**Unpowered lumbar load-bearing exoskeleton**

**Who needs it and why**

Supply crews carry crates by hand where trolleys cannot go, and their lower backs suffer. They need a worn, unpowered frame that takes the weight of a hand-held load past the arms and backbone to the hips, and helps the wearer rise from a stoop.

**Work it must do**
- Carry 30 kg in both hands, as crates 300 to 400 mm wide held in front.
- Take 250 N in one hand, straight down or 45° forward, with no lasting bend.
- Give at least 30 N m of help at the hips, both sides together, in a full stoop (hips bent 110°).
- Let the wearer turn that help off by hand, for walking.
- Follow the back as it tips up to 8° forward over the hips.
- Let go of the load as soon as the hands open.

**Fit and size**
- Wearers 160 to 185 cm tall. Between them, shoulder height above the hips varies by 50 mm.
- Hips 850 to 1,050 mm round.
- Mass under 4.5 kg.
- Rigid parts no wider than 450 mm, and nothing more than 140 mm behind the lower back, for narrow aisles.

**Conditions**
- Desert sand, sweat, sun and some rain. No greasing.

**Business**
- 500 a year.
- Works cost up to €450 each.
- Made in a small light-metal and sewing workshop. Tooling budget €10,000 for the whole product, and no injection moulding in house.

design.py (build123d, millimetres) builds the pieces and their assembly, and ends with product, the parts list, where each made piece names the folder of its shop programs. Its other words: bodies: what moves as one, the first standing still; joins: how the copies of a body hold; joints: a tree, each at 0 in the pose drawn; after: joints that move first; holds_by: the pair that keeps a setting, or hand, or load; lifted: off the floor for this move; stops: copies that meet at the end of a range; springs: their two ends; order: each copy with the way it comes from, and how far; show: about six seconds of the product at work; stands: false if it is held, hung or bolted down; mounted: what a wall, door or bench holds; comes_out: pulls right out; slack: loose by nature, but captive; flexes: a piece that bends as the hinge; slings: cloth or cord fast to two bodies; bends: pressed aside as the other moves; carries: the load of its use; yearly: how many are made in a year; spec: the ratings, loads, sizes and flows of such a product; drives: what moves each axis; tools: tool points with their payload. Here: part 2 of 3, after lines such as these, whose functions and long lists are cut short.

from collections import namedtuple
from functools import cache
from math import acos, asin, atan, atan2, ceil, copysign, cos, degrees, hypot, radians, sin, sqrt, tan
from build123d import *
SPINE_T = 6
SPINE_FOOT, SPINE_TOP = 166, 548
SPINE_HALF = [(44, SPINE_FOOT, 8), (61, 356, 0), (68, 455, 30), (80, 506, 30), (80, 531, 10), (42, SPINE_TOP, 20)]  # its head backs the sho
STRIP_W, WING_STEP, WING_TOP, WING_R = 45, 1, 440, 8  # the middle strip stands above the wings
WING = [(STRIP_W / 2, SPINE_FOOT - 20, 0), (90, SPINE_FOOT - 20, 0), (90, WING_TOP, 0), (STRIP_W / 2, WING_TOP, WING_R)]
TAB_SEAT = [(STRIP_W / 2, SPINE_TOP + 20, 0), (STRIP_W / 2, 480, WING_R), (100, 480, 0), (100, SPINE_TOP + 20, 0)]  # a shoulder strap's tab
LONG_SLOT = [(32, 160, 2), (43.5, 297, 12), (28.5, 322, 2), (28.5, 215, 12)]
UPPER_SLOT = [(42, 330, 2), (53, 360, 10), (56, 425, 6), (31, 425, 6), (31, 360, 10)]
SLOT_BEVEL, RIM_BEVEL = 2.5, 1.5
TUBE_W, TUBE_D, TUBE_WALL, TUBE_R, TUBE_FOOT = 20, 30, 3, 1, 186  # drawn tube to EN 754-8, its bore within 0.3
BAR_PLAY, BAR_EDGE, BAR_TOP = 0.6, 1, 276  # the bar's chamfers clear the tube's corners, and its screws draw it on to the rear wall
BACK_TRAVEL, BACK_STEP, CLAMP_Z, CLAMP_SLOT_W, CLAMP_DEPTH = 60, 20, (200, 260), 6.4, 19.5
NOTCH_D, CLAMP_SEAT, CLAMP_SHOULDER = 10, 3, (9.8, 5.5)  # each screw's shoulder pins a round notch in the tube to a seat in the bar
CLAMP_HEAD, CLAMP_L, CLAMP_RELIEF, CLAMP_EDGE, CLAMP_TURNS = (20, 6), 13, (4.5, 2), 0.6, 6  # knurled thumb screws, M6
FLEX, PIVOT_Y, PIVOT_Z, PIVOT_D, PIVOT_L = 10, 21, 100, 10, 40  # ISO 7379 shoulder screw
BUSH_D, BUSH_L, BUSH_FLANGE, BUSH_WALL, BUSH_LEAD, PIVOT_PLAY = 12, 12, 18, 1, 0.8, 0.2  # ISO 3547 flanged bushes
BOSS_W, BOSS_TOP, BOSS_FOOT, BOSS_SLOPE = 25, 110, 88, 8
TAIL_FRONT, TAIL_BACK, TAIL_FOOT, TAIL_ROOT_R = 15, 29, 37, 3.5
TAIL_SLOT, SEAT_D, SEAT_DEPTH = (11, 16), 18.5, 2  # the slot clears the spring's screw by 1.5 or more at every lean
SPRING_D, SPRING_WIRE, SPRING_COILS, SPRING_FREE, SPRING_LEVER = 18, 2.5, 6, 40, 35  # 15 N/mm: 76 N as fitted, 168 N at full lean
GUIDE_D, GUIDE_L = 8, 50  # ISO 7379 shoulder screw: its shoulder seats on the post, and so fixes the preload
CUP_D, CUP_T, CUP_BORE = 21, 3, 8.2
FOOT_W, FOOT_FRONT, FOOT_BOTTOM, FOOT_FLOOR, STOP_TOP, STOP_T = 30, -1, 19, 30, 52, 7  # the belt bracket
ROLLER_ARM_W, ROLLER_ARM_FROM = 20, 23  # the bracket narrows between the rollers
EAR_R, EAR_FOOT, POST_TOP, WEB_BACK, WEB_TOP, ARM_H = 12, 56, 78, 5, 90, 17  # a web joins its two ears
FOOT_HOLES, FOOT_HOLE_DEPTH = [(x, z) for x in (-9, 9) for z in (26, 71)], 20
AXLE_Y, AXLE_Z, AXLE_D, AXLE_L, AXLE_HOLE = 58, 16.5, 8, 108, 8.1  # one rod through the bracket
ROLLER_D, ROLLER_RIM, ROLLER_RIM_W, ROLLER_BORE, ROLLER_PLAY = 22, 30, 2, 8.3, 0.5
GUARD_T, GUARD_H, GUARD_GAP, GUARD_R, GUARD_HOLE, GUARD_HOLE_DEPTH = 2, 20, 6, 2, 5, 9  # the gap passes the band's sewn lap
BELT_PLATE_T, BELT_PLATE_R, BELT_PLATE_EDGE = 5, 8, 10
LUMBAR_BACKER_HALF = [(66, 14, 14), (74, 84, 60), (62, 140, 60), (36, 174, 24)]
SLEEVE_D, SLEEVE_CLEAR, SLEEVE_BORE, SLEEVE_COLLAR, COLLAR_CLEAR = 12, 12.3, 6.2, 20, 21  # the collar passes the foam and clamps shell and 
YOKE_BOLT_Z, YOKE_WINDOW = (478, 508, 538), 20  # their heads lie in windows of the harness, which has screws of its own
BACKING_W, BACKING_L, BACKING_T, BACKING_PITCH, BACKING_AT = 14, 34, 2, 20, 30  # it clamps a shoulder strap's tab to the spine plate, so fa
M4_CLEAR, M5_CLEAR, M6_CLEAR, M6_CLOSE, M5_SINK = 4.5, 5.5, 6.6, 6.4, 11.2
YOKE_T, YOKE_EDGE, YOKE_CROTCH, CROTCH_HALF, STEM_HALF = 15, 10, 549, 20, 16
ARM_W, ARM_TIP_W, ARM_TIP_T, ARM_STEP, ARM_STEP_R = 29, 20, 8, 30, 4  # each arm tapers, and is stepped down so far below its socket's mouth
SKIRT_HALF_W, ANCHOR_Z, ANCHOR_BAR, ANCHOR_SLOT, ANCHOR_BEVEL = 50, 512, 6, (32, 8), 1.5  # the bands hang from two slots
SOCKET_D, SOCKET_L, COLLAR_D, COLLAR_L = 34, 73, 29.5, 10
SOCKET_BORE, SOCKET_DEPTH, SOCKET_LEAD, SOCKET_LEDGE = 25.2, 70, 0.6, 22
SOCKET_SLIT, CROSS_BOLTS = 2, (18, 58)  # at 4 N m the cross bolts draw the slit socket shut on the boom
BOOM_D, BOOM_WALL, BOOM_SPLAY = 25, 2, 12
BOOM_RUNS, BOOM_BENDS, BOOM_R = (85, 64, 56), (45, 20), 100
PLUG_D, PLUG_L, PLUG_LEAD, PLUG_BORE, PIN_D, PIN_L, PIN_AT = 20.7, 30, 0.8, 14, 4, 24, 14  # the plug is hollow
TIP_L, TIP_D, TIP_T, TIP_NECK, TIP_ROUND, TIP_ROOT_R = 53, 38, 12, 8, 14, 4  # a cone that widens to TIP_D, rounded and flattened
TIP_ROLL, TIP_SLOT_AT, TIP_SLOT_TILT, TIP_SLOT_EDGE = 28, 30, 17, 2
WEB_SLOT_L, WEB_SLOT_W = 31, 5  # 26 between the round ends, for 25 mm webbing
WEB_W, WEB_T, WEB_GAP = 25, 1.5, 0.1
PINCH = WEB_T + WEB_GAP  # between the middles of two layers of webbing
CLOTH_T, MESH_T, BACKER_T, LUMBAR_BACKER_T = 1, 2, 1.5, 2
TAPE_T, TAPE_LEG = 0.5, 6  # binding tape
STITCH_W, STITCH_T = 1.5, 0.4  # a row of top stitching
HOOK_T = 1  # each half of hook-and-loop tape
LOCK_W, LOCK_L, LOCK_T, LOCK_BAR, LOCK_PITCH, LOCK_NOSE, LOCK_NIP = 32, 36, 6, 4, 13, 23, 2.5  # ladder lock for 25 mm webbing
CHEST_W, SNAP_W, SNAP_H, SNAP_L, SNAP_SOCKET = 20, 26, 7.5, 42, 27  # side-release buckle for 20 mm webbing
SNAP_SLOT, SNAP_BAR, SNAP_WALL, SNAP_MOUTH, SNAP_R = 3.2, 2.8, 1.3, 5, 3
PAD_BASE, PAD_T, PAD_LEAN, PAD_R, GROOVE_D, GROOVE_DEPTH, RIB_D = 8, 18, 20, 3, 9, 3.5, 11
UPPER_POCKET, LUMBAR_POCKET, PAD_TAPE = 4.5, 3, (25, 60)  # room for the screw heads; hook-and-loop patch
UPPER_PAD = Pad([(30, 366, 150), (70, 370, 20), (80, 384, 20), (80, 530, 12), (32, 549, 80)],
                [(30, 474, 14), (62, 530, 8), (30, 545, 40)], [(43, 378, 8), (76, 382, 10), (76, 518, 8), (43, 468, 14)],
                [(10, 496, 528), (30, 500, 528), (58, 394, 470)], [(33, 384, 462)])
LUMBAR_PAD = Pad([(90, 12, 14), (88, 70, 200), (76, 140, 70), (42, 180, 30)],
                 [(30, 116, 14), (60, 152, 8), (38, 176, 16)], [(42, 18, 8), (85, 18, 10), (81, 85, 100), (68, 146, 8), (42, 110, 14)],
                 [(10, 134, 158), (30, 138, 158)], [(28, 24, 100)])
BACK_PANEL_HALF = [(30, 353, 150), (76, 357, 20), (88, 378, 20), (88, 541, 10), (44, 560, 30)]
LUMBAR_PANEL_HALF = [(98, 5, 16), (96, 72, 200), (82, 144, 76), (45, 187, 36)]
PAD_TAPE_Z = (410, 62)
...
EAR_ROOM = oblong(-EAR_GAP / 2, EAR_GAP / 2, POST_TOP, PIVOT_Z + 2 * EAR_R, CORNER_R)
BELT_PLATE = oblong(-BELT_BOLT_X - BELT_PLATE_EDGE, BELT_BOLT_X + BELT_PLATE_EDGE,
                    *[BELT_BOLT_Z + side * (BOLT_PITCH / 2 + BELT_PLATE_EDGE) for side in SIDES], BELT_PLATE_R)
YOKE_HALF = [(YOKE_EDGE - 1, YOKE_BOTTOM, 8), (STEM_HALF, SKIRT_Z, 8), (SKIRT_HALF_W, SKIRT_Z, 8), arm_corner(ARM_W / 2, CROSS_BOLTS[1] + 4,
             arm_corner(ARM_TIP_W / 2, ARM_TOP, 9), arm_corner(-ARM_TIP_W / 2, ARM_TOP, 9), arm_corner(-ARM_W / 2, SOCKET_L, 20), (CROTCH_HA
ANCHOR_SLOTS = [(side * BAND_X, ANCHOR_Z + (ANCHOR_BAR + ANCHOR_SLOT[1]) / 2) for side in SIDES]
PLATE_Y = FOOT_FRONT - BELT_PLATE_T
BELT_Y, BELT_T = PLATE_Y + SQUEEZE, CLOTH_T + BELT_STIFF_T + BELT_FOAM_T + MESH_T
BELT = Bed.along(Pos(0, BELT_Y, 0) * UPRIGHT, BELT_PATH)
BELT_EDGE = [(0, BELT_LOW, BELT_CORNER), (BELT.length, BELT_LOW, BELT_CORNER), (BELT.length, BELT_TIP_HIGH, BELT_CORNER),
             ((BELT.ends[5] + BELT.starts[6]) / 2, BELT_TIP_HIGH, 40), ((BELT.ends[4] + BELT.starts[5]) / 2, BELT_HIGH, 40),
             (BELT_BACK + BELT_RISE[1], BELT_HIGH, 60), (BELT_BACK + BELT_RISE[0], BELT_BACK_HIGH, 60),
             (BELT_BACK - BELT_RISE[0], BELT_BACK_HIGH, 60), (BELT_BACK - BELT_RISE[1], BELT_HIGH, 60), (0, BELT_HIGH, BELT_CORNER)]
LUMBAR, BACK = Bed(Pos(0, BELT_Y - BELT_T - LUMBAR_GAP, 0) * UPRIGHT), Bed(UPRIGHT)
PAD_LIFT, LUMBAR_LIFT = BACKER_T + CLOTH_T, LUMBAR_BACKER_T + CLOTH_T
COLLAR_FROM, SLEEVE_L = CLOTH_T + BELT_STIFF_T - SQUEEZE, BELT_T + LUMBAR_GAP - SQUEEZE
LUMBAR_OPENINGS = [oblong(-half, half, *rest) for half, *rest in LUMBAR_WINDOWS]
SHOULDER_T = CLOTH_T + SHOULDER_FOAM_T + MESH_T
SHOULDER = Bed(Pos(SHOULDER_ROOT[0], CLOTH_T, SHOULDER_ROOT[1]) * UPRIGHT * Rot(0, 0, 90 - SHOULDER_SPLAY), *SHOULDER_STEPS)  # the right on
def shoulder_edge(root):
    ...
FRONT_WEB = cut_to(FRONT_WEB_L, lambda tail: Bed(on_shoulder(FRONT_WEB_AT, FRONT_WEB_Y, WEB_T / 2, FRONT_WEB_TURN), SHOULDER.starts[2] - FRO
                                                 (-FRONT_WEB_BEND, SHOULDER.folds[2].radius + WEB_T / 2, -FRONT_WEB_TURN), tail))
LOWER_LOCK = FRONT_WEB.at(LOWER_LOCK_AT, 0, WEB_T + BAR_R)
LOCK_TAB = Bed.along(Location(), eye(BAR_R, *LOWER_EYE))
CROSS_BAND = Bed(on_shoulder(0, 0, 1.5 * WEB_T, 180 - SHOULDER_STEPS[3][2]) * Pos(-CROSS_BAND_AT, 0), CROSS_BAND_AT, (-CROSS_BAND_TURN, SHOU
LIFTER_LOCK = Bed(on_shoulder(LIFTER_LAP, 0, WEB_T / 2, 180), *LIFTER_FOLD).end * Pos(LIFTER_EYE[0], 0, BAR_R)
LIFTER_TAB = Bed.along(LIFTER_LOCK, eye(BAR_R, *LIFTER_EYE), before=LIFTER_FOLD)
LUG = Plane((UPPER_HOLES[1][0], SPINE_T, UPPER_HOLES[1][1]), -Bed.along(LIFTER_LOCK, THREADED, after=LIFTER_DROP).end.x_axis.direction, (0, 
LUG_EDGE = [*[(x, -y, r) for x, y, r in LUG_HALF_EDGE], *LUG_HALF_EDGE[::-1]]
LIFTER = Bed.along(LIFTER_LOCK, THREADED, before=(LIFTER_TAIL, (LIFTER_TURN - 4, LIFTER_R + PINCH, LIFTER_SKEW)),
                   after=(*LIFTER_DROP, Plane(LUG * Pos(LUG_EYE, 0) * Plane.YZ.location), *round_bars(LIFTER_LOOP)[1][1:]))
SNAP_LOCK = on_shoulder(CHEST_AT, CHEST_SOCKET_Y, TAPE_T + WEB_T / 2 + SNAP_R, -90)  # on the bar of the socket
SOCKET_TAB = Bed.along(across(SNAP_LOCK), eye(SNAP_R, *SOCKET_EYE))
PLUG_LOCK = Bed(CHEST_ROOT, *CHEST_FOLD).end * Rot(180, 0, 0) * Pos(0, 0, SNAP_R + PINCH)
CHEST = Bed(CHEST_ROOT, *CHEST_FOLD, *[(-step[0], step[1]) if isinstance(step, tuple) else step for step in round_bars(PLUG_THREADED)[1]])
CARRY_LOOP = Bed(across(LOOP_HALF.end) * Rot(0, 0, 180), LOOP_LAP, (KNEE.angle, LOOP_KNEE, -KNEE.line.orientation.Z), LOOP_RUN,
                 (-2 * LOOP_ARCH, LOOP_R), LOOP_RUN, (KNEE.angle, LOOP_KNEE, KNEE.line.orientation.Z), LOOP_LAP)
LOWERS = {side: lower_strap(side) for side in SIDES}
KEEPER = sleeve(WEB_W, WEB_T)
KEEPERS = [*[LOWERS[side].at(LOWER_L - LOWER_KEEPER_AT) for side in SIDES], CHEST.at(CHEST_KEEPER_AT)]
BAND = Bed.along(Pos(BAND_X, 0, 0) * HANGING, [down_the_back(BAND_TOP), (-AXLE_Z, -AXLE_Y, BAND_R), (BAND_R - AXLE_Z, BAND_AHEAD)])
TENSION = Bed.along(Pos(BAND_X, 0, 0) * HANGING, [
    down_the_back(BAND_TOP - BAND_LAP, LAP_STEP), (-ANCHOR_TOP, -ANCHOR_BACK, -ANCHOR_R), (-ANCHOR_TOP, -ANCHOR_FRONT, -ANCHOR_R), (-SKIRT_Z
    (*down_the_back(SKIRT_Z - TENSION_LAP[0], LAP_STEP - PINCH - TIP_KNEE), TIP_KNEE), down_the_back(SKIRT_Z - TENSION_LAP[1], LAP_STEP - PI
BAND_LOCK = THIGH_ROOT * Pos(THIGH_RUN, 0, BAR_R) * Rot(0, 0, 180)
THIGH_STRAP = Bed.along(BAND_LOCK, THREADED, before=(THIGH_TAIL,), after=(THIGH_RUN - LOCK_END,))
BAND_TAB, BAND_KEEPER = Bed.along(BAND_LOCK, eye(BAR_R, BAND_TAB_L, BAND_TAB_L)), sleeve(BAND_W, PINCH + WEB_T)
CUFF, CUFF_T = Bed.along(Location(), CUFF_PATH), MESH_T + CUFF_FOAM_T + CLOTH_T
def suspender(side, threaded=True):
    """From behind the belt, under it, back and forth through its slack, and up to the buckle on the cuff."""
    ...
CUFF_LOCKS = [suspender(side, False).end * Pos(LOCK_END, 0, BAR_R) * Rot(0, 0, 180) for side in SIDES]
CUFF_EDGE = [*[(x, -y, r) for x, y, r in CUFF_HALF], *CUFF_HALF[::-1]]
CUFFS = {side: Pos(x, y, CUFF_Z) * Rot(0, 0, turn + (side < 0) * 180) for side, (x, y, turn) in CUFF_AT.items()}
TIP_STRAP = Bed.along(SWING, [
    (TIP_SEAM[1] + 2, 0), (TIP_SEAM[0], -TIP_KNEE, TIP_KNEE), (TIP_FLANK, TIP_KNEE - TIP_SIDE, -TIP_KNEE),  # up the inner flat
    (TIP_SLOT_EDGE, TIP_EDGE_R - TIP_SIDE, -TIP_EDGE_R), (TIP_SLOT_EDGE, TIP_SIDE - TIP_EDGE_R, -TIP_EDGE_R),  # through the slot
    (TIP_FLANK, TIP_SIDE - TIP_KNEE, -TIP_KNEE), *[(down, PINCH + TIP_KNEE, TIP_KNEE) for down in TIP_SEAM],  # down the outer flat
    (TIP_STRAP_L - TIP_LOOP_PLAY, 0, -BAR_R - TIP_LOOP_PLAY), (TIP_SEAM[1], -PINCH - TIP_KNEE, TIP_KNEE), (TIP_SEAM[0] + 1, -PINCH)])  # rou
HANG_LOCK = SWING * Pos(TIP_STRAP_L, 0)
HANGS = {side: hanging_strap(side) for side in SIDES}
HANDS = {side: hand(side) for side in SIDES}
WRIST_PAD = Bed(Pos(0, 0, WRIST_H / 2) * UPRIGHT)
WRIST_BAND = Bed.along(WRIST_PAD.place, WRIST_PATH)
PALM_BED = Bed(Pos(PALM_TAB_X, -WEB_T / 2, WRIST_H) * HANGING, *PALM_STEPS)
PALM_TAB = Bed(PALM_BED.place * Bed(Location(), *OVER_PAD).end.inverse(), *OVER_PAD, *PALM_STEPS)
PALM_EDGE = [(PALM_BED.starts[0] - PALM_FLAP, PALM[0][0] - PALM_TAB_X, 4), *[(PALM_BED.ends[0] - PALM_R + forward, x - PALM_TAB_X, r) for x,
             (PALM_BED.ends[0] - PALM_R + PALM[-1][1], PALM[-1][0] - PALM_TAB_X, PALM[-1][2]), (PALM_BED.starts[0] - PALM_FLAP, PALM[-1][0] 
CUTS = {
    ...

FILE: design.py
    "left_lower_strap": webbing(LOWERS[-1]),
    "right_lower_strap": webbing(LOWERS[1]),
    "tension_strap": webbing(TENSION),
    "elastic_band": webbing(BAND, BAND_W, BAND_T),
    "thigh_strap": webbing(THIGH_STRAP, BAND_W),
    "band_tab": webbing(BAND_TAB, BAND_W),
    "band_keeper": webbing(BAND_KEEPER, KEEPER_W, KEEPER_T),
    "left_suspender": webbing(suspender(-1)),
    "right_suspender": webbing(suspender(1)),
    "cuff_mesh": Cut(CUFF, CUFF_EDGE, -MESH_T, MESH_T),
    "cuff_foam": Cut(CUFF, CUFF_EDGE, -MESH_T - CUFF_FOAM_T, CUFF_FOAM_T),
    "cuff_lining": Cut(CUFF, CUFF_EDGE, -CUFF_T, CLOTH_T),
    "cuff_loop_tape": Cut(CUFF, oblong(CUFF_HEM, CUFF.ends[1], -CUFF_HOOK_W / 2, CUFF_HOOK_W / 2), 0, HOOK_T),
    "cuff_hook_tape": Cut(CUFF, oblong(CUFF.length - CUFF_HEM - CUFF_HOOK_L, CUFF.length - CUFF_HEM, -CUFF_HOOK_W / 2, CUFF_HOOK_W / 2), -CUFF_T - HOOK_T, HOOK_T),
    "cuff_stitching": Cut(Bed(Location()), oblong(0, STITCH_W, TAPE_LEG + 1 - CUFF_FLAP_W / 2, CUFF_FLAP_W / 2 - TAPE_LEG - 1), 0, STITCH_T),
    "pull_tab": Cut(Bed(CUFF.end), oblong(-PULL_TAB[0], PULL_TAB[1], -BAND_W / 2, BAND_W / 2), TAPE_T, WEB_T),
    "tip_strap": webbing(TIP_STRAP),
    "left_hanging_strap": webbing(HANGS[-1]),
    "right_hanging_strap": webbing(HANGS[1]),
    "wrist_pad": Cut(WRIST_PAD, oblong(-WRIST_W / 2, WRIST_W / 2, -WRIST_H / 2, WRIST_H / 2, WRIST_CORNER), -WRIST_T, WRIST_T,
                     slots=[(x * WRIST_SLOT_X, 0, WRIST_T, WRIST_BAND_W + WRIST_T) for x in SIDES]),
    "wrist_band": webbing(WRIST_BAND, WRIST_BAND_W),
    "wrist_loop_tape": Cut(WRIST_BAND, oblong(0, WRIST_LOOP_L, -BAND_W / 2, BAND_W / 2), -WEB_T / 2 - HOOK_T, HOOK_T),
    "wrist_hook_tape": Cut(WRIST_BAND, oblong(WRIST_BAND.starts[-1], WRIST_BAND.length, -BAND_W / 2, BAND_W / 2), WEB_T / 2, HOOK_T),
    "palm_tab": webbing(PALM_TAB),
    "palm_piece": Cut(PALM_BED, PALM_EDGE, WEB_T / 2, PALM_T),
}


# ---------------------------------------------------------------- frame

def make_spine_plate():
    """x across, y up, the front face at z = 0."""
    with BuildPart() as plate:
        with BuildSketch():
            add(outline(both_sides(SPINE_HALF)))
        extrude(amount=-SPINE_T)
        chamfer(plate.edges().group_by(Axis.Z)[-1], RIM_BEVEL)
        with BuildSketch():
            add([outline(WING), outline(TAB_SEAT)])
            mirror(about=Plane.YZ)
        extrude(amount=-WING_STEP, mode=Mode.SUBTRACT)
        with BuildSketch():
            add([outline(LONG_SLOT), outline(UPPER_SLOT)])
            mirror(about=Plane.YZ)
        extrude(amount=-SPINE_T, mode=Mode.SUBTRACT)
        wings = plate.faces().filter_by(Plane.XY).group_by(Axis.Z)[1]
        chamfer([edge for wing in wings for slot in wing.inner_wires() for edge in slot.edges()], SLOT_BEVEL)
        with Locations(*YOKE_BOLTS):
            Hole(M6_CLOSE / 2)
        with Locations(*HARNESS_BOLTS):
            Hole(M4_CLEAR / 2)
    return plate.part


def make_spine_stiffener():
    """Tube along z; the lower clamp screw runs in the notched slot of its rear wall, and the upper one goes into a row of holes."""
    with BuildPart() as tube:
        with BuildSketch():
            RectangleRounded(TUBE_W, TUBE_D, TUBE_R)
            Rectangle(TUBE_W - 2 * TUBE_WALL, TUBE_D - 2 * TUBE_WALL, mode=Mode.SUBTRACT)
        extrude(amount=SPINE_TOP - TUBE_FOOT)
        with BuildSketch(Plane.XZ):
            add(outline(oblong(-CLAMP_SLOT_W / 2, CLAMP_SLOT_W / 2, *CLAMP_SLOT)))
            with Locations(*[(0, z) for z in NOTCHES]):
                Circle(NOTCH_D / 2)
        extrude(amount=-TUBE_D, mode=Mode.SUBTRACT)
        with Locations(*[rearward(0, TUBE_D / 2, z - TUBE_FOOT) for z in YOKE_BOLT_Z]):
            Hole(M6_CLOSE / 2)
    return tube.part


def make_yoke():
    """x across, y up, the face on the stiffener at z = 0."""
    with BuildPart() as yoke:
        with BuildSketch():
            add(outline(both_sides(YOKE_HALF)))
            with Locations(*ANCHOR_SLOTS):
                SlotOverall(*ANCHOR_SLOT, mode=Mode.SUBTRACT)
        extrude(amount=-YOKE_T)
        chamfer([edge for face in yoke.faces().filter_by(Plane.XY) for slot in face.inner_wires() for edge in slot.edges()], ANCHOR_BEVEL)
        with BuildSketch(*[Plane(arm * Plane.YZ.location) for arm in ARMS]):
            add(outline([(0, -ARM_TIP_T, 0), (-ARM_STEP, -ARM_TIP_T, ARM_STEP_R), (-ARM_STEP, -2 * YOKE_T, 0), (0, -2 * YOKE_T, 0)]))
        extrude(amount=ARM_W, both=True, mode=Mode.SUBTRACT)
        with Locations(*YOKE_BOLTS, *CROSS_HOLES):
            Hole(M6_CLOSE / 2)
    return yoke.part


def make_lifter_lug():
    """Its bolt is at the origin, and the lifter pulls along x."""
    with BuildPart() as lug:
        with BuildSketch():
            add(outline(LUG_EDGE))
            Circle(M6_CLEAR / 2, mode=Mode.SUBTRACT)
            with Locations((LUG_SLOT_AT, 0)):
                SlotOverall(WEB_SLOT_L, WEB_SLOT_W, rotation=90, mode=Mode.SUBTRACT)
        extrude(amount=LUG_T)
    return lug.part


def make_boom_socket():
    """Its mouth is at z = 0; one flat lies on the yoke, and the bolts' heads on the other."""
    with BuildPart() as socket:
        Cylinder(COLLAR_D / 2, SOCKET_L, align=(Align.CENTER, Align.CENTER, Align.MAX))
        with Locations((0, 0, -COLLAR_L)):
            Cylinder(SOCKET_D / 2, SOCKET_L - COLLAR_L, align=(Align.CENTER, Align.CENTER, Align.MAX))
        CounterSinkHole(SOCKET_BORE / 2, SOCKET_BORE / 2 + SOCKET_LEAD, SOCKET_DEPTH, 90)
        Hole(SOCKET_LEDGE / 2)
        Box(2 * SOCKET_D, TUBE_D, 3 * SOCKET_L, mode=Mode.INTERSECT)
        Box(SOCKET_D, SOCKET_SLIT, 3 * SOCKET_L, align=(Align.MIN, Align.CENTER, Align.CENTER), mode=Mode.SUBTRACT)
        with Locations(*[rearward(0, TUBE_D / 2, -at) for at in CROSS_BOLTS]):
            Hole(M6_CLOSE / 2)
    return socket.part


@cache
def make_right_boom():
    """It starts along x and bends toward +z."""
    line = Bed(Location(), BOOM_RUNS[0], (BOOM_BENDS[0], BOOM_R), BOOM_RUNS[1], (BOOM_BENDS[1], BOOM_R), BOOM_RUNS[2])
    with BuildPart() as boom:
        with BuildLine() as path:
            marks = [line.at(x).position for x in sorted([0, *line.starts, *line.ends, line.length])]
            for k, (a, b) in enumerate(zip(marks, marks[1:])):
                TangentArc(a, b, tangent=a - marks[k - 1]) if k % 2 else Line(a, b)
        with BuildSketch(Plane.YZ):
            Circle(BOOM_D / 2)
            Circle(BOOM_D / 2 - BOOM_WALL, mode=Mode.SUBTRACT)
        sweep(path=path.line)
        with Locations(*[Pos(SOCKET_DEPTH - at, 0, 0) * Rot(-BOOM_SPLAY, 0, 0) for at in CROSS_BOLTS]):
            Cylinder(M6_CLEAR / 2, 2 * BOOM_D, mode=Mode.SUBTRACT)
        with Locations(line.end * Rot(90 + TIP_ROLL, 0, 0) * Pos(-PIN_AT, 0, 0)):
            Cylinder(PIN_D / 2, 2 * BOOM_D, mode=Mode.SUBTRACT)
    return boom.part


def make_left_boom():
    return other_hand(make_right_boom())


def make_boom_tip():
    with BuildPart() as tip:
        with BuildSketch():
            add(outline(TIP_PROFILE))
        revolve(axis=Axis.X)
        with Locations(Plane.YZ):
            Cylinder(PLUG_BORE / 2, PLUG_L, align=(Align.CENTER, Align.CENTER, Align.MAX), mode=Mode.SUBTRACT)
        with BuildSketch():
            add(outline([(TIP_NECK, TIP_T / 2, TIP_ROOT_R), (2 * TIP_L, TIP_T / 2, 0), (2 * TIP_L, TIP_D, 0), (TIP_NECK, TIP_D, 0)]))
            mirror(about=Plane.XZ)
        extrude(amount=TIP_D, both=True, mode=Mode.SUBTRACT)
        with BuildSketch(Plane(TIP_SLOT * UPRIGHT)):
            SlotOverall(WEB_SLOT_L, WEB_SLOT_W)
        extrude(amount=TIP_T, both=True, mode=Mode.SUBTRACT)
        fillet([edge for flat in tip.faces().filter_by(Plane.XZ) for slot in flat.inner_wires() for edge in slot.edges()], TIP_SLOT_EDGE)
        with Locations(Pos(-PIN_AT, 0, 0) * UPRIGHT):
            Cylinder(PIN_D / 2, BOOM_D, mode=Mode.SUBTRACT)
    return tip.part


def make_belt_bracket():
    """A post on the belt plate, with two ears for the pivot, and an arm with the stop and the rollers' axle."""
    with BuildPart() as bracket:
        with BuildSketch(Plane.YZ):
            add(outline(BRACKET))
        extrude(amount=EAR_W / 2, both=True)
        with BuildSketch(Plane.XZ):
            add(outline(oblong(FOOT_W / 2, EAR_W, 0, EAR_FOOT)))
            mirror(about=Plane.YZ)
        extrude(amount=GUARD_Y + 1, both=True, mode=Mode.SUBTRACT)
        with BuildSketch(Plane.XZ.offset(-ROLLER_ARM_FROM)):
            add(outline(oblong(ROLLER_ARM_W / 2, EAR_W, 0, EAR_FOOT)))
            mirror(about=Plane.YZ)
        extrude(amount=-GUARD_Y, mode=Mode.SUBTRACT)
        with BuildSketch(Plane.XZ.offset(-TAIL_FRONT)):
            add(outline(oblong(-EAR_GAP / 2, EAR_GAP / 2, EAR_FOOT, PIVOT_Z + 2 * EAR_R)))
        extrude(amount=-GUARD_Y, mode=Mode.SUBTRACT)
        with BuildSketch(Plane.XZ.offset(-WEB_BACK)):
            add(outline(EAR_ROOM))
        extrude(amount=-GUARD_Y, mode=Mode.SUBTRACT)
        with Locations(sideways(0, PIVOT_Y, PIVOT_Z)):
            Hole(PIVOT_D / 2)
        with Locations(sideways(0, AXLE_Y, AXLE_Z)):
            Hole(AXLE_HOLE / 2)
        with Locations(forward(0, FOOT_FRONT, SPRING_Z)):
            Hole(6 / 2)
        with Locations(*[forward(x, FOOT_FRONT, z) for x, z in FOOT_HOLES]):
            Hole(5 / 2, FOOT_HOLE_DEPTH)
        with Locations(rearward(0, GUARD_Y, AXLE_Z)):
            Hole(4 / 2, GUARD_HOLE_DEPTH)
    return bracket.part


def make_slide_bar():
    """It slides in the stiffener; below it widens to the pivot's boss and the tail."""
    with BuildPart() as bar:
        with BuildSketch(Plane.XZ.offset(-BAR_BACK)):
            add(outline(both_sides(BAR_HALF)))
        extrude(amount=BAR_D)
        chamfer([edge for face in bar.faces().filter_by(Plane.XZ) for edge in face.edges()], BAR_EDGE)
        with BuildSketch(Plane.YZ):
            add([outline(corners) for corners in TAIL_CUTS])
        extrude(amount=BOSS_W, both=True, mode=Mode.SUBTRACT)
        with Locations(*[on_side(side, sideways(BOSS_W / 2, PIVOT_Y, PIVOT_Z)) for side in SIDES]):
            CounterSinkHole(BUSH_D / 2, BUSH_D / 2 + BUSH_LEAD, BOSS_W / 2, 90)
        with Locations(rearward(0, TAIL_BACK, SPRING_Z)):
            Hole(SEAT_D / 2, SEAT_DEPTH)
        with BuildSketch(Plane.XZ):
            with Locations((0, SPRING_Z)):
                SlotOverall(TAIL_SLOT[1], TAIL_SLOT[0], rotation=90)
        extrude(amount=-BAR_BACK, mode=Mode.SUBTRACT)
        with Locations(*[rearward(0, BAR_BACK, z) for z in CLAMP_Z]):
            CounterBoreHole(6 / 2, NOTCH_D / 2, CLAMP_SEAT, CLAMP_DEPTH)
    return bar.part

def make_spring_cup():
    """The spring bears on z = 0, inside the rim."""
    with BuildPart() as cup:
        with BuildSketch(Plane.XY.offset(CUP_T)):
            Circle(CUP_D / 2)
        extrude(amount=-CUP_T - SEAT_DEPTH)
        Cylinder(SEAT_D / 2, SEAT_DEPTH, align=(Align.CENTER, Align.CENTER, Align.MAX), mode=Mode.SUBTRACT)
        Hole(CUP_BORE / 2)
    return cup.part


def make_clamp_screw():
    """Its head bears on z = 0; below it come the shoulder, the thread's relief and the thread."""
    with BuildPart() as screw:
        Cylinder(CLAMP_HEAD[0] / 2, CLAMP_HEAD[1], align=(Align.CENTER, Align.CENTER, Align.MIN))
        Cylinder(CLAMP_SHOULDER[0] / 2, CLAMP_SHOULDER[1], align=(Align.CENTER, Align.CENTER, Align.MAX))
        with Locations((0, 0, -CLAMP_SHOULDER[1])):
            Cylinder(CLAMP_RELIEF[0] / 2, CLAMP_RELIEF[1], align=(Align.CENTER, Align.CENTER, Align.MAX))
        with Locations((0, 0, -CLAMP_SHOULDER[1] - CLAMP_RELIEF[1])):
            Cylinder(6 / 2, CLAMP_L - CLAMP_RELIEF[1], align=(Align.CENTER, Align.CENTER, Align.MAX))
        levels = screw.edges().filter_by(GeomType.CIRCLE).group_by(Axis.Z)
        chamfer([levels[k].sort_by(SortBy.RADIUS)[-1] for k in (0, 2, 4)], CLAMP_EDGE)
    return screw.part


def make_belt_plate():
    with BuildPart() as plate:
        with BuildSketch():
            add(outline(BELT_PLATE))
            with Locations(*BELT_BOLTS):
                Circle(M6_CLEAR / 2, mode=Mode.SUBTRACT)
        extrude(amount=-BELT_PLATE_T)
        with Locations(*FOOT_HOLES):
            CounterSinkHole(M5_CLEAR / 2, M5_SINK / 2, counter_sink_angle=90)
    return plate.part


def make_lumbar_backer():
    """x across, y up, the face on the sleeves at z = 0."""
    with BuildPart() as backer:
        with BuildSketch():
            add(outline(both_sides(LUMBAR_BACKER_HALF)))
            add([outline(corners) for corners in LUMBAR_OPENINGS], mode=Mode.SUBTRACT)
            with Locations(*BELT_BOLTS):
                Circle(M6_CLEAR / 2, mode=Mode.SUBTRACT)
        extrude(amount=LUMBAR_BACKER_T)
    return backer.part


def make_backing_plate():
    with BuildPart() as plate:
        with BuildSketch():
            SlotOverall(BACKING_L, BACKING_W)
            with GridLocations(BACKING_PITCH, 0, 2, 1):
                Circle(M4_CLEAR / 2, mode=Mode.SUBTRACT)
        extrude(amount=BACKING_T)
    return plate.part


def make_band_roller():
    with BuildPart() as roller:
        Cylinder(ROLLER_D / 2, ROLLER_L, align=(Align.CENTER, Align.CENTER, Align.MAX))
        Cylinder(ROLLER_RIM / 2, ROLLER_RIM_W, align=(Align.CENTER, Align.CENTER, Align.MAX))
        Hole(ROLLER_BORE / 2)
    return roller.part


def make_roller_axle():
    with BuildPart() as axle:
        Cylinder(AXLE_D / 2, AXLE_L)
        with Locations(*[Plane((0, 0, side * AXLE_L / 2), z_dir=(0, 0, side)) for side in SIDES]):
            Hole(4 / 2, GUARD_HOLE_DEPTH)
    return axle.part


def make_roller_guard():
    """A strip bent to a U: the inside of its back lies on z = 0, and its ears stand up to the axle's ends."""
    reach, outside = GUARD_Y - AXLE_Y, AXLE_L / 2 + GUARD_T
    with BuildPart() as guard:
        with BuildSketch(Plane.XZ):
            add(outline(both_sides([(outside, -GUARD_T, GUARD_R + GUARD_T), (outside, 2 * reach, 0)])))
            add(outline(both_sides([(AXLE_L / 2, 0, GUARD_R), (AXLE_L / 2, 3 * reach, 0)])), mode=Mode.SUBTRACT)
        extrude(amount=GUARD_H / 2, both=True)
        with BuildSketch(Plane.YZ):
            SlotCenterPoint((0, 0), (0, reach), GUARD_H)
        extrude(amount=AXLE_L, both=True, mode=Mode.INTERSECT)
        with Locations(Location(), sideways(0, 0, reach)):
            Hole(GUARD_HOLE / 2)
    return guard.part


def make_belt_sleeve():
    """It stands on the belt plate at z = 0. Its collar clamps the belt's shell and stiffener, and carries the lumbar backer."""
    with BuildPart() as sleeve:
        Cylinder(SLEEVE_D / 2, SLEEVE_L, align=(Align.CENTER, Align.CENTER, Align.MIN))
        with Locations((0, 0, COLLAR_FROM)):
            Cylinder(SLEEVE_COLLAR / 2, SLEEVE_L - COLLAR_FROM, align=(Align.CENTER, Align.CENTER, Align.MIN))
        Hole(SLEEVE_BORE / 2)
    return sleeve.part


# ---------------------------------------------------------------- pads

def capsule(x, low, high, z, diameter):
    with BuildPart(mode=Mode.PRIVATE) as rod:
        with BuildSketch():
            SlotCenterToCenter(high - low, diameter, rotation=90)
            split(bisect_by=Plane.YZ)
        revolve(axis=Axis.Y)
    return Pos(x, (low + high) / 2, z) * Rot(0, 90, 0) * rod.part


def inset(corners, by):
    """A convex outline that runs anticlockwise, drawn in all round."""
    points, drawn = [Vector(x, y) for x, y, _ in corners], []
    for k, (_, _, radius) in enumerate(corners):
        a, b = [Vector(0, 0, 1).cross(q - p).normalized() for p, q in ((points[k - 1], points[k]), (points[k], points[(k + 1) % len(points)]))]
        point = points[k] + (a + b) * (by / (1 + a.dot(b)))
        drawn.append((point.X, point.Y, radius - by))
    return drawn


def cushion(corners, low, high, lean):
    with BuildPart(mode=Mode.PRIVATE) as lobe:
        loft([Pos(0, 0, low) * outline(corners), Pos(0, 0, high) * outline(inset(corners, (high - low) * tan(radians(lean))))], ruled=True)
        fillet(lobe.faces().sort_by(Axis.Z)[-1].edges(), PAD_R)
    return lobe.part


def ribbed_pad(pad, pockets, depth, tape_z):
    """Moulded foam: a base, a crown and two cheeks with air grooves, and ribs beside the channel for the backbone."""
    with BuildPart() as foam:
        add(cushion(both_sides(pad.half), 0, PAD_BASE, 3))
        add(cushion(both_sides(pad.crown), PAD_BASE - 1, PAD_T, PAD_LEAN))
        cheek = cushion(pad.cheek, PAD_BASE - 1, PAD_T, PAD_LEAN)
        add([cheek, cheek.mirror(Plane.YZ)])
        add([capsule(side * x, low, high, PAD_BASE - 0.5, RIB_D) for x, low, high in pad.ribs for side in SIDES])
        add([capsule(side * x, low, high, PAD_T - GROOVE_DEPTH + GROOVE_D / 2, GROOVE_D) for x, low, high in pad.grooves for side in SIDES], mode=Mode.SUBTRACT)
        for place, length, width in pockets:
            room = oblong(-length / 2 - 2, length / 2 + 2, -width / 2 - 2, width / 2 + 2, width / 2)
            loft([place * outline(room), place * Pos(0, 0, depth) * outline(inset(room, 0.3))], ruled=True, mode=Mode.SUBTRACT)
        with BuildSketch():
            with Locations((0, tape_z)):
                RectangleRounded(PAD_TAPE[0] + 2, PAD_TAPE[1] + 2, 4)
        extrude(amount=2 * HOOK_T, mode=Mode.SUBTRACT)
    return foam.part


def head_room(points):
    return [(Pos(point), BUTTON_HEAD[6][0], BUTTON_HEAD[6][0]) for point in points]


def make_upper_pad():
    plates = [(on_side(side, BACKING), BACKING_L, BACKING_W) for side in SIDES]
    return ribbed_pad(UPPER_PAD, head_room(YOKE_BOLTS + BACKER_BOLTS) + plates, UPPER_POCKET, PAD_TAPE_Z[0])


def make_lumbar_pad():
    return ribbed_pad(LUMBAR_PAD, head_room(BELT_BOLTS), LUMBAR_POCKET, PAD_TAPE_Z[1])


# ---------------------------------------------------------------- cloth

def make_label():
    return cloth(CUTS["label"])


def make_upper_backer():
    return cloth(CUTS["upper_backer"])


def make_back_panel():
    return cloth(CUTS["back_panel"])


def make_stop_pad():
    return cloth(CUTS["stop_pad"])


def make_lumbar_panel():
    return cloth(CUTS["lumbar_panel"])


def make_pad_hook_tape():
    return cloth(CUTS["pad_hook_tape"])


def make_pad_loop_tape():
    return cloth(CUTS["pad_loop_tape"])


def make_belt_shell():
    return cloth(CUTS["belt_shell"])


def make_belt_stiffener():
    return cloth(CUTS["belt_stiffener"])


def make_belt_foam():
    return cloth(CUTS["belt_foam"])


def make_belt_lining():
    return cloth(CUTS["belt_lining"])


def make_belt_panel():
    return cloth(CUTS["belt_panel"])


def make_left_belt_seam():
    return cloth(CUTS["left_belt_seam"])


def make_right_belt_seam():
    return cloth(CUTS["right_belt_seam"])


def make_belt_stitching():
    return cloth(CUTS["belt_stitching"])


def make_belt_loop_tape():
    return cloth(CUTS["belt_loop_tape"])


def make_belt_hook_tape():
    return cloth(CUTS["belt_hook_tape"])


def make_right_shoulder_shell():
    return cloth(CUTS["shoulder_shell"])


def make_left_shoulder_shell():
    return other_hand(make_right_shoulder_shell())


def make_right_shoulder_foam():
    return cloth(CUTS["shoulder_foam"])


def make_left_shoulder_foam():
    return other_hand(make_right_shoulder_foam())


def make_right_shoulder_lining():
    return cloth(CUTS["shoulder_lining"])


def make_left_shoulder_lining():
    return other_hand(make_right_shoulder_lining())


def make_reflective_tape():
    return cloth(CUTS["reflective_tape"])


def make_reflective_patch():
    return cloth(CUTS["reflective_patch"])


def make_cross_band():
    return cloth(CUTS["cross_band"])


def make_front_keeper():
    return cloth(CUTS["front_keeper"])


def make_strap_keeper():
    return cloth(CUTS["strap_keeper"])


def make_front_webbing():
    return cloth(CUTS["front_webbing"])


def make_adjuster_tab():
    return cloth(CUTS["adjuster_tab"])


def make_right_lifter_tab():
    return cloth(CUTS["lifter_tab"])


def make_left_lifter_tab():
    return other_hand(make_right_lifter_tab())


def make_right_lifter_strap():
    return cloth(CUTS["lifter_strap"])


def make_left_lifter_strap():
    return other_hand(make_right_lifter_strap())


def make_chest_strap():
    return cloth(CUTS["chest_strap"])


def make_chest_tab():
    return cloth(CUTS["chest_tab"])


def make_carry_loop():
    return cloth(CUTS["carry_loop"])


def make_left_lower_strap():
    return cloth(CUTS["left_lower_strap"])


def make_right_lower_strap():
    return cloth(CUTS["right_lower_strap"])


def make_tension_strap():
    return cloth(CUTS["tension_strap"])


def make_elastic_band():
    return cloth(CUTS["elastic_band"])


def make_thigh_strap():
    return cloth(CUTS["thigh_strap"])


def make_band_tab():
    return cloth(CUTS["band_tab"])


def make_band_keeper():
    return cloth(CUTS["band_keeper"])


def make_left_suspender():
    return cloth(CUTS["left_suspender"])


def make_right_suspender():
    return cloth(CUTS["right_suspender"])


def make_cuff_mesh():
    return cloth(CUTS["cuff_mesh"])


def make_cuff_foam():
    return cloth(CUTS["cuff_foam"])


def make_cuff_lining():
    return cloth(CUTS["cuff_lining"])


def make_cuff_loop_tape():
    return cloth(CUTS["cuff_loop_tape"])


def make_cuff_hook_tape():
    return cloth(CUTS["cuff_hook_tape"])


def make_cuff_stitching():
    return cloth(CUTS["cuff_stitching"])


def make_pull_tab():
    return cloth(CUTS["pull_tab"])


def make_tip_strap():
    return cloth(CUTS["tip_strap"])


def make_left_hanging_strap():
    return cloth(CUTS["left_hanging_strap"])


def make_right_hanging_strap():
    return cloth(CUTS["right_hanging_strap"])


def make_wrist_pad():
    return cloth(CUTS["wrist_pad"])


def make_wrist_band():
    return cloth(CUTS["wrist_band"])


def make_wrist_loop_tape():
    return cloth(CUTS["wrist_loop_tape"])


def make_wrist_hook_tape():
    return cloth(CUTS["wrist_hook_tape"])


def make_palm_tab():
    return cloth(CUTS["palm_tab"])


def make_right_palm_piece():
    return cloth(CUTS["palm_piece"])


def make_left_palm_piece():
    return other_hand(make_right_palm_piece())


def make_belt_binding():
    return binding(BELT, BELT_EDGE, 0, BELT_T)


def make_cuff_binding():
    return binding(CUFF, CUFF_EDGE, -CUFF_T, CUFF_T)


@cache
def make_right_shoulder_binding():
    return binding(SHOULDER, shoulder_edge(1), 0, SHOULDER_T, open_root=True)


def make_left_shoulder_binding():
    return other_hand(make_right_shoulder_binding())


def make_back_panel_binding():
    return binding(BACK, both_sides(BACK_PANEL_HALF), BACKER_T, CLOTH_T)


def make_lumbar_panel_binding():
    return binding(LUMBAR, both_sides(LUMBAR_PANEL_HALF), LUMBAR_BACKER_T, CLOTH_T)


# ---------------------------------------------------------------- bought parts

def make_ladder_lock(width=WEB_W):
    """The fixed strap is sewn round the bar at the origin; the other goes round the middle bar, and its tail is nipped under the nose."""
    with BuildPart() as lock:
        with BuildSketch(Plane.XZ.offset(width / 2 + 0.5)):
            with Locations((LOCK_L / 2 - LOCK_BAR, 0)):
                RectangleRounded(LOCK_L, LOCK_T, LOCK_T / 2 - 0.2)
        extrude(amount=(LOCK_W - WEB_W - 1) / 2)
        fillet(lock.faces().sort_by(Axis.Y)[0].edges(), 1)
        mirror(about=Plane.XZ)
        x, z, radius = THREADED[1]
        thick = 2 * -radius - WEB_T
        with BuildSketch(Plane.XZ):
            with Locations((0, 0), (LOCK_PITCH, 0)):
                Circle(LOCK_BAR / 2)
            SlotCenterPoint((x + 2, z), (x, z), thick)
            with Locations(Location((x + 4, z), 25) * Pos(4, 0)):
                SlotCenterToCenter(8, thick - 0.6)
        extrude(amount=width / 2 + 1, both=True)
    return lock.part


SNAP_DEEP = SNAP_SOCKET - 1.6 * SNAP_BAR - SNAP_SLOT


def make_chest_socket():
    with BuildPart() as socket:
        with BuildSketch():
            with Locations((-SNAP_SOCKET / 2, 0)):
                RectangleRounded(SNAP_SOCKET, SNAP_W, 0.1 * SNAP_W)
            with Locations(*[(-SNAP_MOUTH - 0.45 * (SNAP_DEEP - SNAP_MOUTH), side * SNAP_W * 0.62) for side in SIDES]):
                Ellipse(0.42 * (SNAP_DEEP - SNAP_MOUTH), 0.27 * SNAP_W, mode=Mode.SUBTRACT)
        extrude(amount=SNAP_H)
        with BuildSketch(Plane.XZ):
            Polygon((0, 0), (0, SNAP_H), (-SNAP_DEEP * 0.7, SNAP_H), (-SNAP_SOCKET, 0.72 * SNAP_H), (-SNAP_SOCKET, 0.28 * SNAP_H), (-SNAP_DEEP * 0.7, 0), align=None)
        extrude(amount=SNAP_W, both=True, mode=Mode.INTERSECT)
        with Locations((-SNAP_DEEP / 2, 0, SNAP_H / 2)):
            Box(SNAP_DEEP, 0.84 * SNAP_W, SNAP_H - 2 * SNAP_WALL, mode=Mode.SUBTRACT)
        with Locations((-SNAP_MOUTH - 0.43 * (SNAP_DEEP - SNAP_MOUTH), 0, SNAP_H / 2)):
            Box(0.86 * (SNAP_DEEP - SNAP_MOUTH), SNAP_W + 1, SNAP_H - 2 * SNAP_WALL, mode=Mode.SUBTRACT)
        with Locations((-SNAP_SOCKET + SNAP_BAR + SNAP_SLOT / 2, 0)):
            Box(SNAP_SLOT, CHEST_W + 1, 3 * SNAP_H, mode=Mode.SUBTRACT)
    return socket.part


def make_chest_plug():
    tip, base, arm, thick = SNAP_DEEP - 1, SNAP_L - SNAP_SOCKET, 0.42 * SNAP_W - 0.2, 0.09 * SNAP_W
    with BuildPart() as plug:
        with BuildSketch(Plane.XY.offset(SNAP_WALL + 0.2)):
            with BuildLine():
                Polyline((1, arm - thick), (1, arm), (-SNAP_MOUTH - 0.2, arm), (-SNAP_MOUTH - 0.2, SNAP_W / 2))
                Spline((-SNAP_MOUTH - 0.2, SNAP_W / 2), (-(SNAP_MOUTH + tip) / 2, 0.47 * SNAP_W), (-tip, 0.24 * SNAP_W))
                Polyline((-tip, 0.24 * SNAP_W), (-tip, 0.17 * SNAP_W), (-(SNAP_MOUTH + tip) / 2, arm - thick), (1, arm - thick))
            make_face()
            mirror(about=Plane.XZ)
            with Locations((1 - tip * 0.42, 0)):
                Rectangle(tip * 0.84, 0.12 * SNAP_W)
        extrude(amount=SNAP_H - 2 * SNAP_WALL - 0.4, dir=(0, 0, 1))
        with BuildSketch(Plane.XZ):
            Polygon((0.1, 0), (0.1, SNAP_H), (0.2 * base, SNAP_H), (base, 0.7 * SNAP_H), (base, 0.3 * SNAP_H), (0.2 * base, 0), align=None)
        extrude(amount=SNAP_W / 2, both=True)
        fillet(plug.edges().group_by(Axis.X)[-1].filter_by(Axis.Z), 0.1 * SNAP_W)
        with Locations(*[(base - SNAP_BAR - SNAP_SLOT / 2 - k * (SNAP_BAR + SNAP_SLOT), 0) for k in (0, 1)]):
            Box(SNAP_SLOT, CHEST_W + 1, 3 * SNAP_H, mode=Mode.SUBTRACT)
    return plug.part


BUTTON_HEAD = {4: (7.6, 2.2, 2.5), 6: (10.5, 3.3, 4)}  # ISO 7380: head, height, key
LOCK_NUT = {4: (7, 3.2, 5), 6: (10, 5.2, 7), 8: (13, 6.8, 9.2)}  # ISO 10511: flats, hexagon, height
SHOULDER_SCREW = {8: (6, 11, 4.6, 2.6, 13, 5.5, 4, 3.3), 10: (8, 13, 6.25, 2.8, 16, 7, 5, 4.2)}  # ISO 7379: thread, neck, head and key, each across and along
WASHER = {4: (4.3, 9, 0.8), 6: (6.4, 18, 1.6), 8: (8.4, 16, 1.6)}  # ISO 7089, and ISO 7093 for M6


def keyed(profile, top, key, depth):
    """A turned fastener with a hexagon socket in its head."""
    with BuildPart() as screw:
        with BuildSketch(Plane.XZ):
            add(outline(profile))
        revolve()
        with BuildSketch(Plane.XY.offset(top)):
            RegularPolygon(key / 2, 6, major_radius=False)
        extrude(amount=-depth, mode=Mode.SUBTRACT)
    return screw.part


def shank(d, length):
    return [(0, -length, 0), (0.4 * d, -length, 0), (d / 2, 0.1 * d - length, 0)]


@cache
def make_button_screw(d, length):
    head, high, key = BUTTON_HEAD[d]
    dome = [(head / 2, 0, 0), (head / 2, 0.15 * high, 0), (0.42 * head, 0.7 * high, 0.4 * d), (0.24 * head, high, 0), (0, high, 0)]
    return keyed([*shank(d, length), (d / 2, 0, 0), *dome], high, key, 0.6 * high)


def make_foot_screw():
    return keyed([*shank(5, 16), (2.5, -3.1, 0), (5.6, 0, 0), (0, 0, 0)], 0, 3, 1.9)


def shoulder_screw(d, length):
    thread, reach, neck, neck_l, head, high, key, depth = SHOULDER_SCREW[d]
    shoulder = d / 2 - 0.015
    return keyed([*shank(thread, reach), (thread / 2, -neck_l, 0), (neck / 2, -neck_l, 0), (neck / 2, 0, 0), (shoulder, 0, 0), (shoulder, length, 0), (head / 2, length, 0),
                  (head / 2, length + high, 0.6), (0, length + high, 0)], length + high, key, depth)


def make_spring_screw():
    return shoulder_screw(GUIDE_D, GUIDE_L)


def make_pivot_screw():
    return shoulder_screw(PIVOT_D, PIVOT_L)


def make_pivot_bush():
    with BuildPart() as bush:
        Cylinder(BUSH_FLANGE / 2, BUSH_WALL, align=(Align.CENTER, Align.CENTER, Align.MIN))
        Cylinder(BUSH_D / 2, BUSH_L - BUSH_WALL, align=(Align.CENTER, Align.CENTER, Align.MAX))
        Hole(PIVOT_D / 2)
    return bush.part


def make_waist_spring():
    """As fitted: it is SPRING_FREE long when free."""
    with BuildPart() as spring:
        Cylinder(SPRING_D / 2, SPRING_FITTED, align=(Align.CENTER, Align.CENTER, Align.MIN))
        Hole(SPRING_D / 2 - SPRING_WIRE)
    return spring.part


@cache
def make_lock_nut(d):
    flats, hexagon, high = LOCK_NUT[d]
    with BuildPart() as nut:
        with BuildSketch():
            RegularPolygon(flats / 2, 6, major_radius=False)
        extrude(amount=hexagon)
        Cylinder(0.47 * flats, high, align=(Align.CENTER, Align.CENTER, Align.MIN))
        Hole(d / 2)
    return nut.part


@cache
def make_washer(d):
    bore, outside, thick = WASHER[d]
    with BuildPart() as washer:
        Cylinder(outside / 2, thick, align=(Align.CENTER, Align.CENTER, Align.MIN))
        Hole(bore / 2)
    return washer.part


def make_tip_pin():
    with BuildPart() as pin:
        with BuildSketch():
            Circle(PIN_D / 2)
            Circle(PIN_D / 2 - 0.8, mode=Mode.SUBTRACT)
            Rectangle(PIN_D, 0.6, align=(Align.MIN, Align.CENTER), mode=Mode.SUBTRACT)
        extrude(amount=PIN_L / 2, both=True)
    return pin.part


def forward(x, y, z):
    return Pos(x, y, z) * UPRIGHT


def rearward(x, y, z):
    return Pos(x, y, z) * Rot(-90, 0, 0)


def sideways(x, y, z):
    return Pos(x, y, z) * Rot(0, 90, 0)


def pair(place, piece):
    return [on_side(side, place) * piece for side in SIDES]


def on_hands(place, piece):
    return [HANDS[side] * on_side(side, place) * piece for side in SIDES]


def on_cuffs(place, piece):
    return [CUFFS[side] * place * piece for side in SIDES]


if __name__ == "__main__":
    lumbar_y, ladder_lock, adjuster_tab, keeper = PLATE_Y - SLEEVE_L - LUMBAR_BACKER_T, make_ladder_lock(), make_adjuster_tab(), make_strap_keeper()
    patches = [LUMBAR.at(0, PAD_TAPE_Z[1], LUMBAR_LIFT), BACK.at(0, PAD_TAPE_Z[0], PAD_LIFT)]
    assembly = Compound(children=[
        UPRIGHT * make_spine_plate(),  # Spine plate-1
        Pos(0, SPINE_T + TUBE_D / 2, TUBE_FOOT) * make_spine_stiffener(),  # Spine stiffener-1
        BACK.place * make_label(),  # Label-1
        forward(0, TUBE_BACK, 0) * make_yoke(),  # Yoke-1
        *pair(SOCKET, make_boom_socket()),  # Boom socket
        across(BOOM.place) * make_left_boom(),  # Left boom-1
        BOOM.place * make_right_boom(),  # Right boom-1
        *pair(TIP, make_boom_tip()),  # Boom tip
        *pair(TIP * Pos(-PIN_AT, 0, 0) * UPRIGHT, make_tip_pin()),  # Tip pin
        *pair(LUG, make_lifter_lug()),  # Lifter lug
        *[forward(x, SPINE_T - LUG_T, z) * make_button_screw(6, 50) for x, z in UPPER_HOLES],  # Boom bolt
        *[forward(x, SPINE_T, z) * make_button_screw(6, 55) for x, z in LOWER_HOLES],  # Socket bolt
        *[rearward(x, TUBE_BACK + ARM_TIP_T, z) * make_lock_nut(6) for x, z in UPPER_HOLES],  # Boom nut
        *[rearward(x, YOKE_BACK, z) * make_lock_nut(6) for x, z in LOWER_HOLES],  # Boom nut
        *[forward(x, 0, z) * make_washer(6) for x, z in YOKE_BOLTS],  # Yoke washer
        *[forward(x, -WASHER[6][2], z) * make_button_screw(6, 65) for x, z in YOKE_BOLTS],  # Yoke screw
        *[rearward(x, YOKE_BACK, z) * make_lock_nut(6) for x, z in YOKE_BOLTS],  # Yoke nut
        *[forward(x, -PAD_LIFT, z) * make_washer(4) for x, z in BACKER_BOLTS],  # Backer washer
        *[rearward(x, SPINE_T, z) * make_washer(4) for x, z in HARNESS_BOLTS],  # Backer washer
        *pair(UPRIGHT * BACKING * Pos(0, 0, PAD_LIFT), make_backing_plate()),  # Backing plate
        *[forward(x, -PAD_LIFT - WASHER[4][2], z) * make_button_screw(4, 18) for x, z in BACKER_BOLTS],  # Backer screw
        *[forward(x, -PAD_LIFT - BACKING_T, z) * make_button_screw(4, 18) for x, z in TAB_BOLTS],  # Backer screw
        *[rearward(x, SPINE_T + WASHER[4][2], z) * make_lock_nut(4) for x, z in HARNESS_BOLTS],  # Backer nut
        Location() * make_belt_bracket(),  # Belt bracket-1
        STOP_PAD.place * make_stop_pad(),  # Stop pad-1
        Location() * make_slide_bar(),  # Slide bar-1
        *pair(sideways(BOSS_W / 2, PIVOT_Y, PIVOT_Z), make_pivot_bush()),  # Pivot bush
        sideways(EAR_W / 2 - PIVOT_L, PIVOT_Y, PIVOT_Z) * make_pivot_screw(),  # Pivot screw-1
        across(sideways(PIVOT_L - EAR_W / 2, PIVOT_Y, PIVOT_Z)) * make_washer(8),  # Pivot washer-1
        across(sideways(PIVOT_L - EAR_W / 2 + WASHER[8][2], PIVOT_Y, PIVOT_Z)) * make_lock_nut(8),  # Pivot nut-1
        rearward(0, SEAT_Y, SPRING_Z) * make_waist_spring(),  # Waist spring-1
        rearward(0, CUP_Y, SPRING_Z) * make_spring_cup(),  # Spring cup-1
        rearward(0, TAIL_FRONT, SPRING_Z) * make_spring_screw(),  # Spring screw-1
        *[rearward(0, TUBE_BACK, z) * make_clamp_screw() for z in CLAMP_Z],  # Clamp screw
        sideways(0, AXLE_Y, AXLE_Z) * make_roller_axle(),  # Roller axle-1
        *pair(sideways(AXLE_L / 2 - ROLLER_PLAY, AXLE_Y, AXLE_Z), make_band_roller()),  # Band roller
        forward(0, GUARD_Y, AXLE_Z) * make_roller_guard(),  # Roller guard-1
        *pair(sideways(AXLE_L / 2 + GUARD_T, AXLE_Y, AXLE_Z), make_button_screw(4, 8)),  # Guard screw
        rearward(0, GUARD_Y + GUARD_T, AXLE_Z) * make_button_screw(4, 8),  # Guard screw-3
        forward(0, PLATE_Y, 0) * make_belt_plate(),  # Belt plate-1
        *[forward(x, PLATE_Y, z) * make_foot_screw() for x, z in FOOT_HOLES],  # Foot screw
        *[forward(x, PLATE_Y, z) * make_belt_sleeve() for x, z in BELT_BOLTS],  # Belt sleeve
        *[forward(x, lumbar_y, z) * make_button_screw(6, 30) for x, z in BELT_BOLTS],  # Belt bolt
        *[rearward(x, FOOT_FRONT, z) * make_lock_nut(6) for x, z in BELT_BOLTS],  # Belt nut
        BELT.place * make_belt_shell(),  # Belt shell-1
        BELT.place * make_belt_stiffener(),  # Belt stiffener-1
        BELT.place * make_belt_foam(),  # Belt foam-1
        BELT.place * make_belt_lining(),  # Belt lining-1
        BELT.place * make_belt_panel(),  # Belt panel-1
        BELT.place * make_left_belt_seam(),  # Left belt seam-1
        BELT.place * make_right_belt_seam(),  # Right belt seam-1
        CUTS["belt_stitching"].bed.place * make_belt_stitching(),  # Belt stitching-1
        BELT.place * make_belt_binding(),  # Belt binding-1
        BELT.place * make_belt_loop_tape(),  # Belt loop tape-1
        BELT.place * make_belt_hook_tape(),  # Belt hook tape-1
        LUMBAR.place * make_lumbar_backer(),  # Lumbar backer-1
        LUMBAR.place * make_lumbar_panel(),  # Lumbar panel-1
        LUMBAR.place * make_lumbar_panel_binding(),  # Lumbar panel binding-1
        LUMBAR.at(0, 0, LUMBAR_LIFT) * make_lumbar_pad(),  # Lumbar pad-1
        BACK.place * make_upper_backer(),  # Upper backer-1
        BACK.place * make_back_panel(),  # Back panel-1
        BACK.place * make_back_panel_binding(),  # Back panel binding-1
        BACK.at(0, 0, PAD_LIFT) * make_upper_pad(),  # Upper pad-1
        *[place * make_pad_hook_tape() for place in patches],  # Pad hook tape
        *[place * make_pad_loop_tape() for place in patches],  # Pad loop tape
        across(SHOULDER.place) * make_left_shoulder_shell(),  # Left shoulder shell-1
        across(SHOULDER.place) * make_left_shoulder_foam(),  # Left shoulder foam-1
        across(SHOULDER.place) * make_left_shoulder_lining(),  # Left shoulder lining-1
        across(SHOULDER.place) * make_left_shoulder_binding(),  # Left shoulder binding-1
        SHOULDER.place * make_right_shoulder_shell(),  # Right shoulder shell-1
        SHOULDER.place * make_right_shoulder_foam(),  # Right shoulder foam-1
        SHOULDER.place * make_right_shoulder_lining(),  # Right shoulder lining-1
        SHOULDER.place * make_right_shoulder_binding(),  # Right shoulder binding-1
        *pair(CUTS["reflective_tape"].bed.place, make_reflective_tape()),  # Reflective tape
        *pair(CUTS["reflective_patch"].bed.place, make_reflective_patch()),  # Reflective patch
        *pair(CROSS_BAND.place, make_cross_band()),  # Cross band
        *pair(FRONT_WEB.place, make_front_webbing()),  # Front webbing
        *pair(FRONT_WEB.place, make_front_keeper()),  # Front keeper
        *[place * KEEPER.place * keeper for place in KEEPERS],  # Strap keeper
        *pair(LOWER_LOCK * LOCK_TAB.place, adjuster_tab),  # Adjuster tab
        *pair(LOWER_LOCK, ladder_lock),  # Adjuster
        LOWERS[-1].place * make_left_lower_strap(),  # Left lower strap-1
        LOWERS[1].place * make_right_lower_strap(),  # Right lower strap-1
        across(LIFTER_TAB.place) * make_left_lifter_tab(),  # Left lifter tab-1
        LIFTER_TAB.place * make_right_lifter_tab(),  # Right lifter tab-1
        *pair(LIFTER_LOCK, ladder_lock),  # Adjuster
        across(LIFTER.place) * make_left_lifter_strap(),  # Left lifter strap-1
        LIFTER.place * make_right_lifter_strap(),  # Right lifter strap-1
        SOCKET_TAB.place * make_chest_tab(),  # Chest tab-1
        across(SNAP_LOCK) * Pos(SNAP_SOCKET - SNAP_BAR / 2, 0, -SNAP_H / 2) * make_chest_socket(),  # Chest socket-1
        CHEST.place * make_chest_strap(),  # Chest strap-1
        PLUG_LOCK * Rot(0, 0, 180) * Pos(SNAP_SOCKET - SNAP_L + SNAP_BAR / 2, 0, -SNAP_H / 2) * make_chest_plug(),  # Chest plug-1
        CARRY_LOOP.place * make_carry_loop(),  # Carry loop-1
        *pair(TENSION.place, make_tension_strap()),  # Tension strap
        *pair(BAND.place, make_elastic_band()),  # Elastic band
        *pair(THIGH_STRAP.place, make_thigh_strap()),  # Thigh strap
        *pair(THIGH_STRAP.at(THIGH_KEEPER_AT, 0, PINCH / 2) * BAND_KEEPER.place, make_band_keeper()),  # Band keeper

        *pair(BAND_LOCK, make_ladder_lock(BAND_W)),  # Band buckle
        *pair(BAND_TAB.place, make_band_tab()),  # Band tab
        *[place * LOCK_TAB.place * adjuster_tab for place in CUFF_LOCKS],  # Adjuster tab
        *[place * ladder_lock for place in CUFF_LOCKS],  # Adjuster
        CUTS["left_suspender"].bed.place * make_left_suspender(),  # Left suspender-1
        CUTS["right_suspender"].bed.place * make_right_suspender(),  # Right suspender-1
        *on_cuffs(CUFF.place, make_cuff_mesh()),  # Cuff mesh
        *on_cuffs(CUFF.place, make_cuff_foam()),  # Cuff foam
        *on_cuffs(CUFF.place, make_cuff_lining()),  # Cuff lining
        *on_cuffs(CUFF.place, make_cuff_binding()),  # Cuff binding
        *on_cuffs(CUFF.place, make_cuff_loop_tape()),  # Cuff loop tape
        *on_cuffs(CUFF.place, make_cuff_hook_tape()),  # Cuff hook tape
        *[copy for at in CUFF_STITCH_AT for copy in on_cuffs(CUFF.at(CUFF.length - at), make_cuff_stitching())],  # Cuff stitching
        *on_cuffs(CUFF.end, make_pull_tab()),  # Pull tab
        *pair(TIP_STRAP.place, make_tip_strap()),  # Tip strap
        *pair(HANG_LOCK, ladder_lock),  # Load buckle
        HANGS[-1].place * make_left_hanging_strap(),  # Left hanging strap-1
        HANGS[1].place * make_right_hanging_strap(),  # Right hanging strap-1
        *on_hands(WRIST_PAD.place, make_wrist_pad()),  # Wrist pad
        *on_hands(WRIST_BAND.place, make_wrist_band()),  # Wrist band
        *on_hands(WRIST_BAND.place, make_wrist_loop_tape()),  # Wrist loop tape
        *on_hands(WRIST_BAND.place, make_wrist_hook_tape()),  # Wrist hook tape
        *on_hands(PALM_TAB.place, make_palm_tab()),  # Palm tab
        HANDS[-1] * across(PALM_BED.place) * make_left_palm_piece(),  # Left palm piece-1
        HANDS[1] * PALM_BED.place * make_right_palm_piece(),  # Right palm piece-1
    ])


def made(material, finish, *names):
    return {name: {"folder": name.lower().replace(" ", "_"), "material": material, "finish": finish} for name in names}


def bought(what, material, finish, grams, *names):
    return {name: {"bought": what, "material": material, "finish": finish, "grams": grams} for name in names}


def off_the_roll(what, finish, *names):
    """Webbing and tape are bought by the roll, with woven edges; a hot knife cuts each length and seals its ends."""
    pieces = {}
    for name in names:
        key = name.lower().replace(" ", "_")
        cut = CUTS.get(key) or CUTS[key.partition("_")[2]]
        length, width = [max(corner[k] for corner in cut.corners) - min(corner[k] for corner in cut.corners) for k in (0, 1)]
        width, length = (length, width) if key.endswith(CROSSWISE) else (width, length)
        grams = round(TAPE_DENSITY * length * width * cut.thick / 1000, 1)
        pieces |= bought(f"{what}, {width:.0f} x {cut.thick:g}, hot-cut to {length:.0f}", "fabric", finish, grams, name)
    return pieces


def both(*names):
    return [f"{hand} {name}" for name in names for hand in ("Left", "Right")]


def copies(name, *numbers):
    return [f"{name}-{n}" for n in numbers or (1,)]


def numbered(n, *names):
    return [f"{name}-{n}" for name in names]


def each(*names):
    return numbered(1, *names)


def chain(how, *names):
    return [[a, b, how] for a, b in zip(names, names[1:])]


def put(names, way, travel):
    return {"put": names, "from": list(way), "travel": travel}


def laid(name, how):
    return {"put": [name], "in_place": how}


def alike(**values):
    return {f"{hand} {joint.replace('_', ' ')}": value for joint, value in values.items() for hand in ("left", "right")}


CAMOUFLAGE, MESH, WEBBING, BLACK, SILVER, OLIVE = "#a08c78 fabric", "#8c7556 fabric", "#96795f fabric", "#262b29 fabric", "#b4b6ba fabric", "#6b6048 fabric"
BINDING, POWDER, ANODISED = "nylon binding tape", "#303433 paint", "#303433 anodised aluminium"
NYLON, HOOK, LOOP, TAPE_DENSITY = "nylon webbing", "sew-on hook tape", "sew-on loop tape", 0.5  # g a cubic centimetre
CROSSWISE = ("cross_band", "front_keeper", "reflective_tape", "pad_hook_tape", "pad_loop_tape")  # their length lies along y
SIDED = [(1, "Left", -1), (2, "Right", 1)]  # copy number, name, side
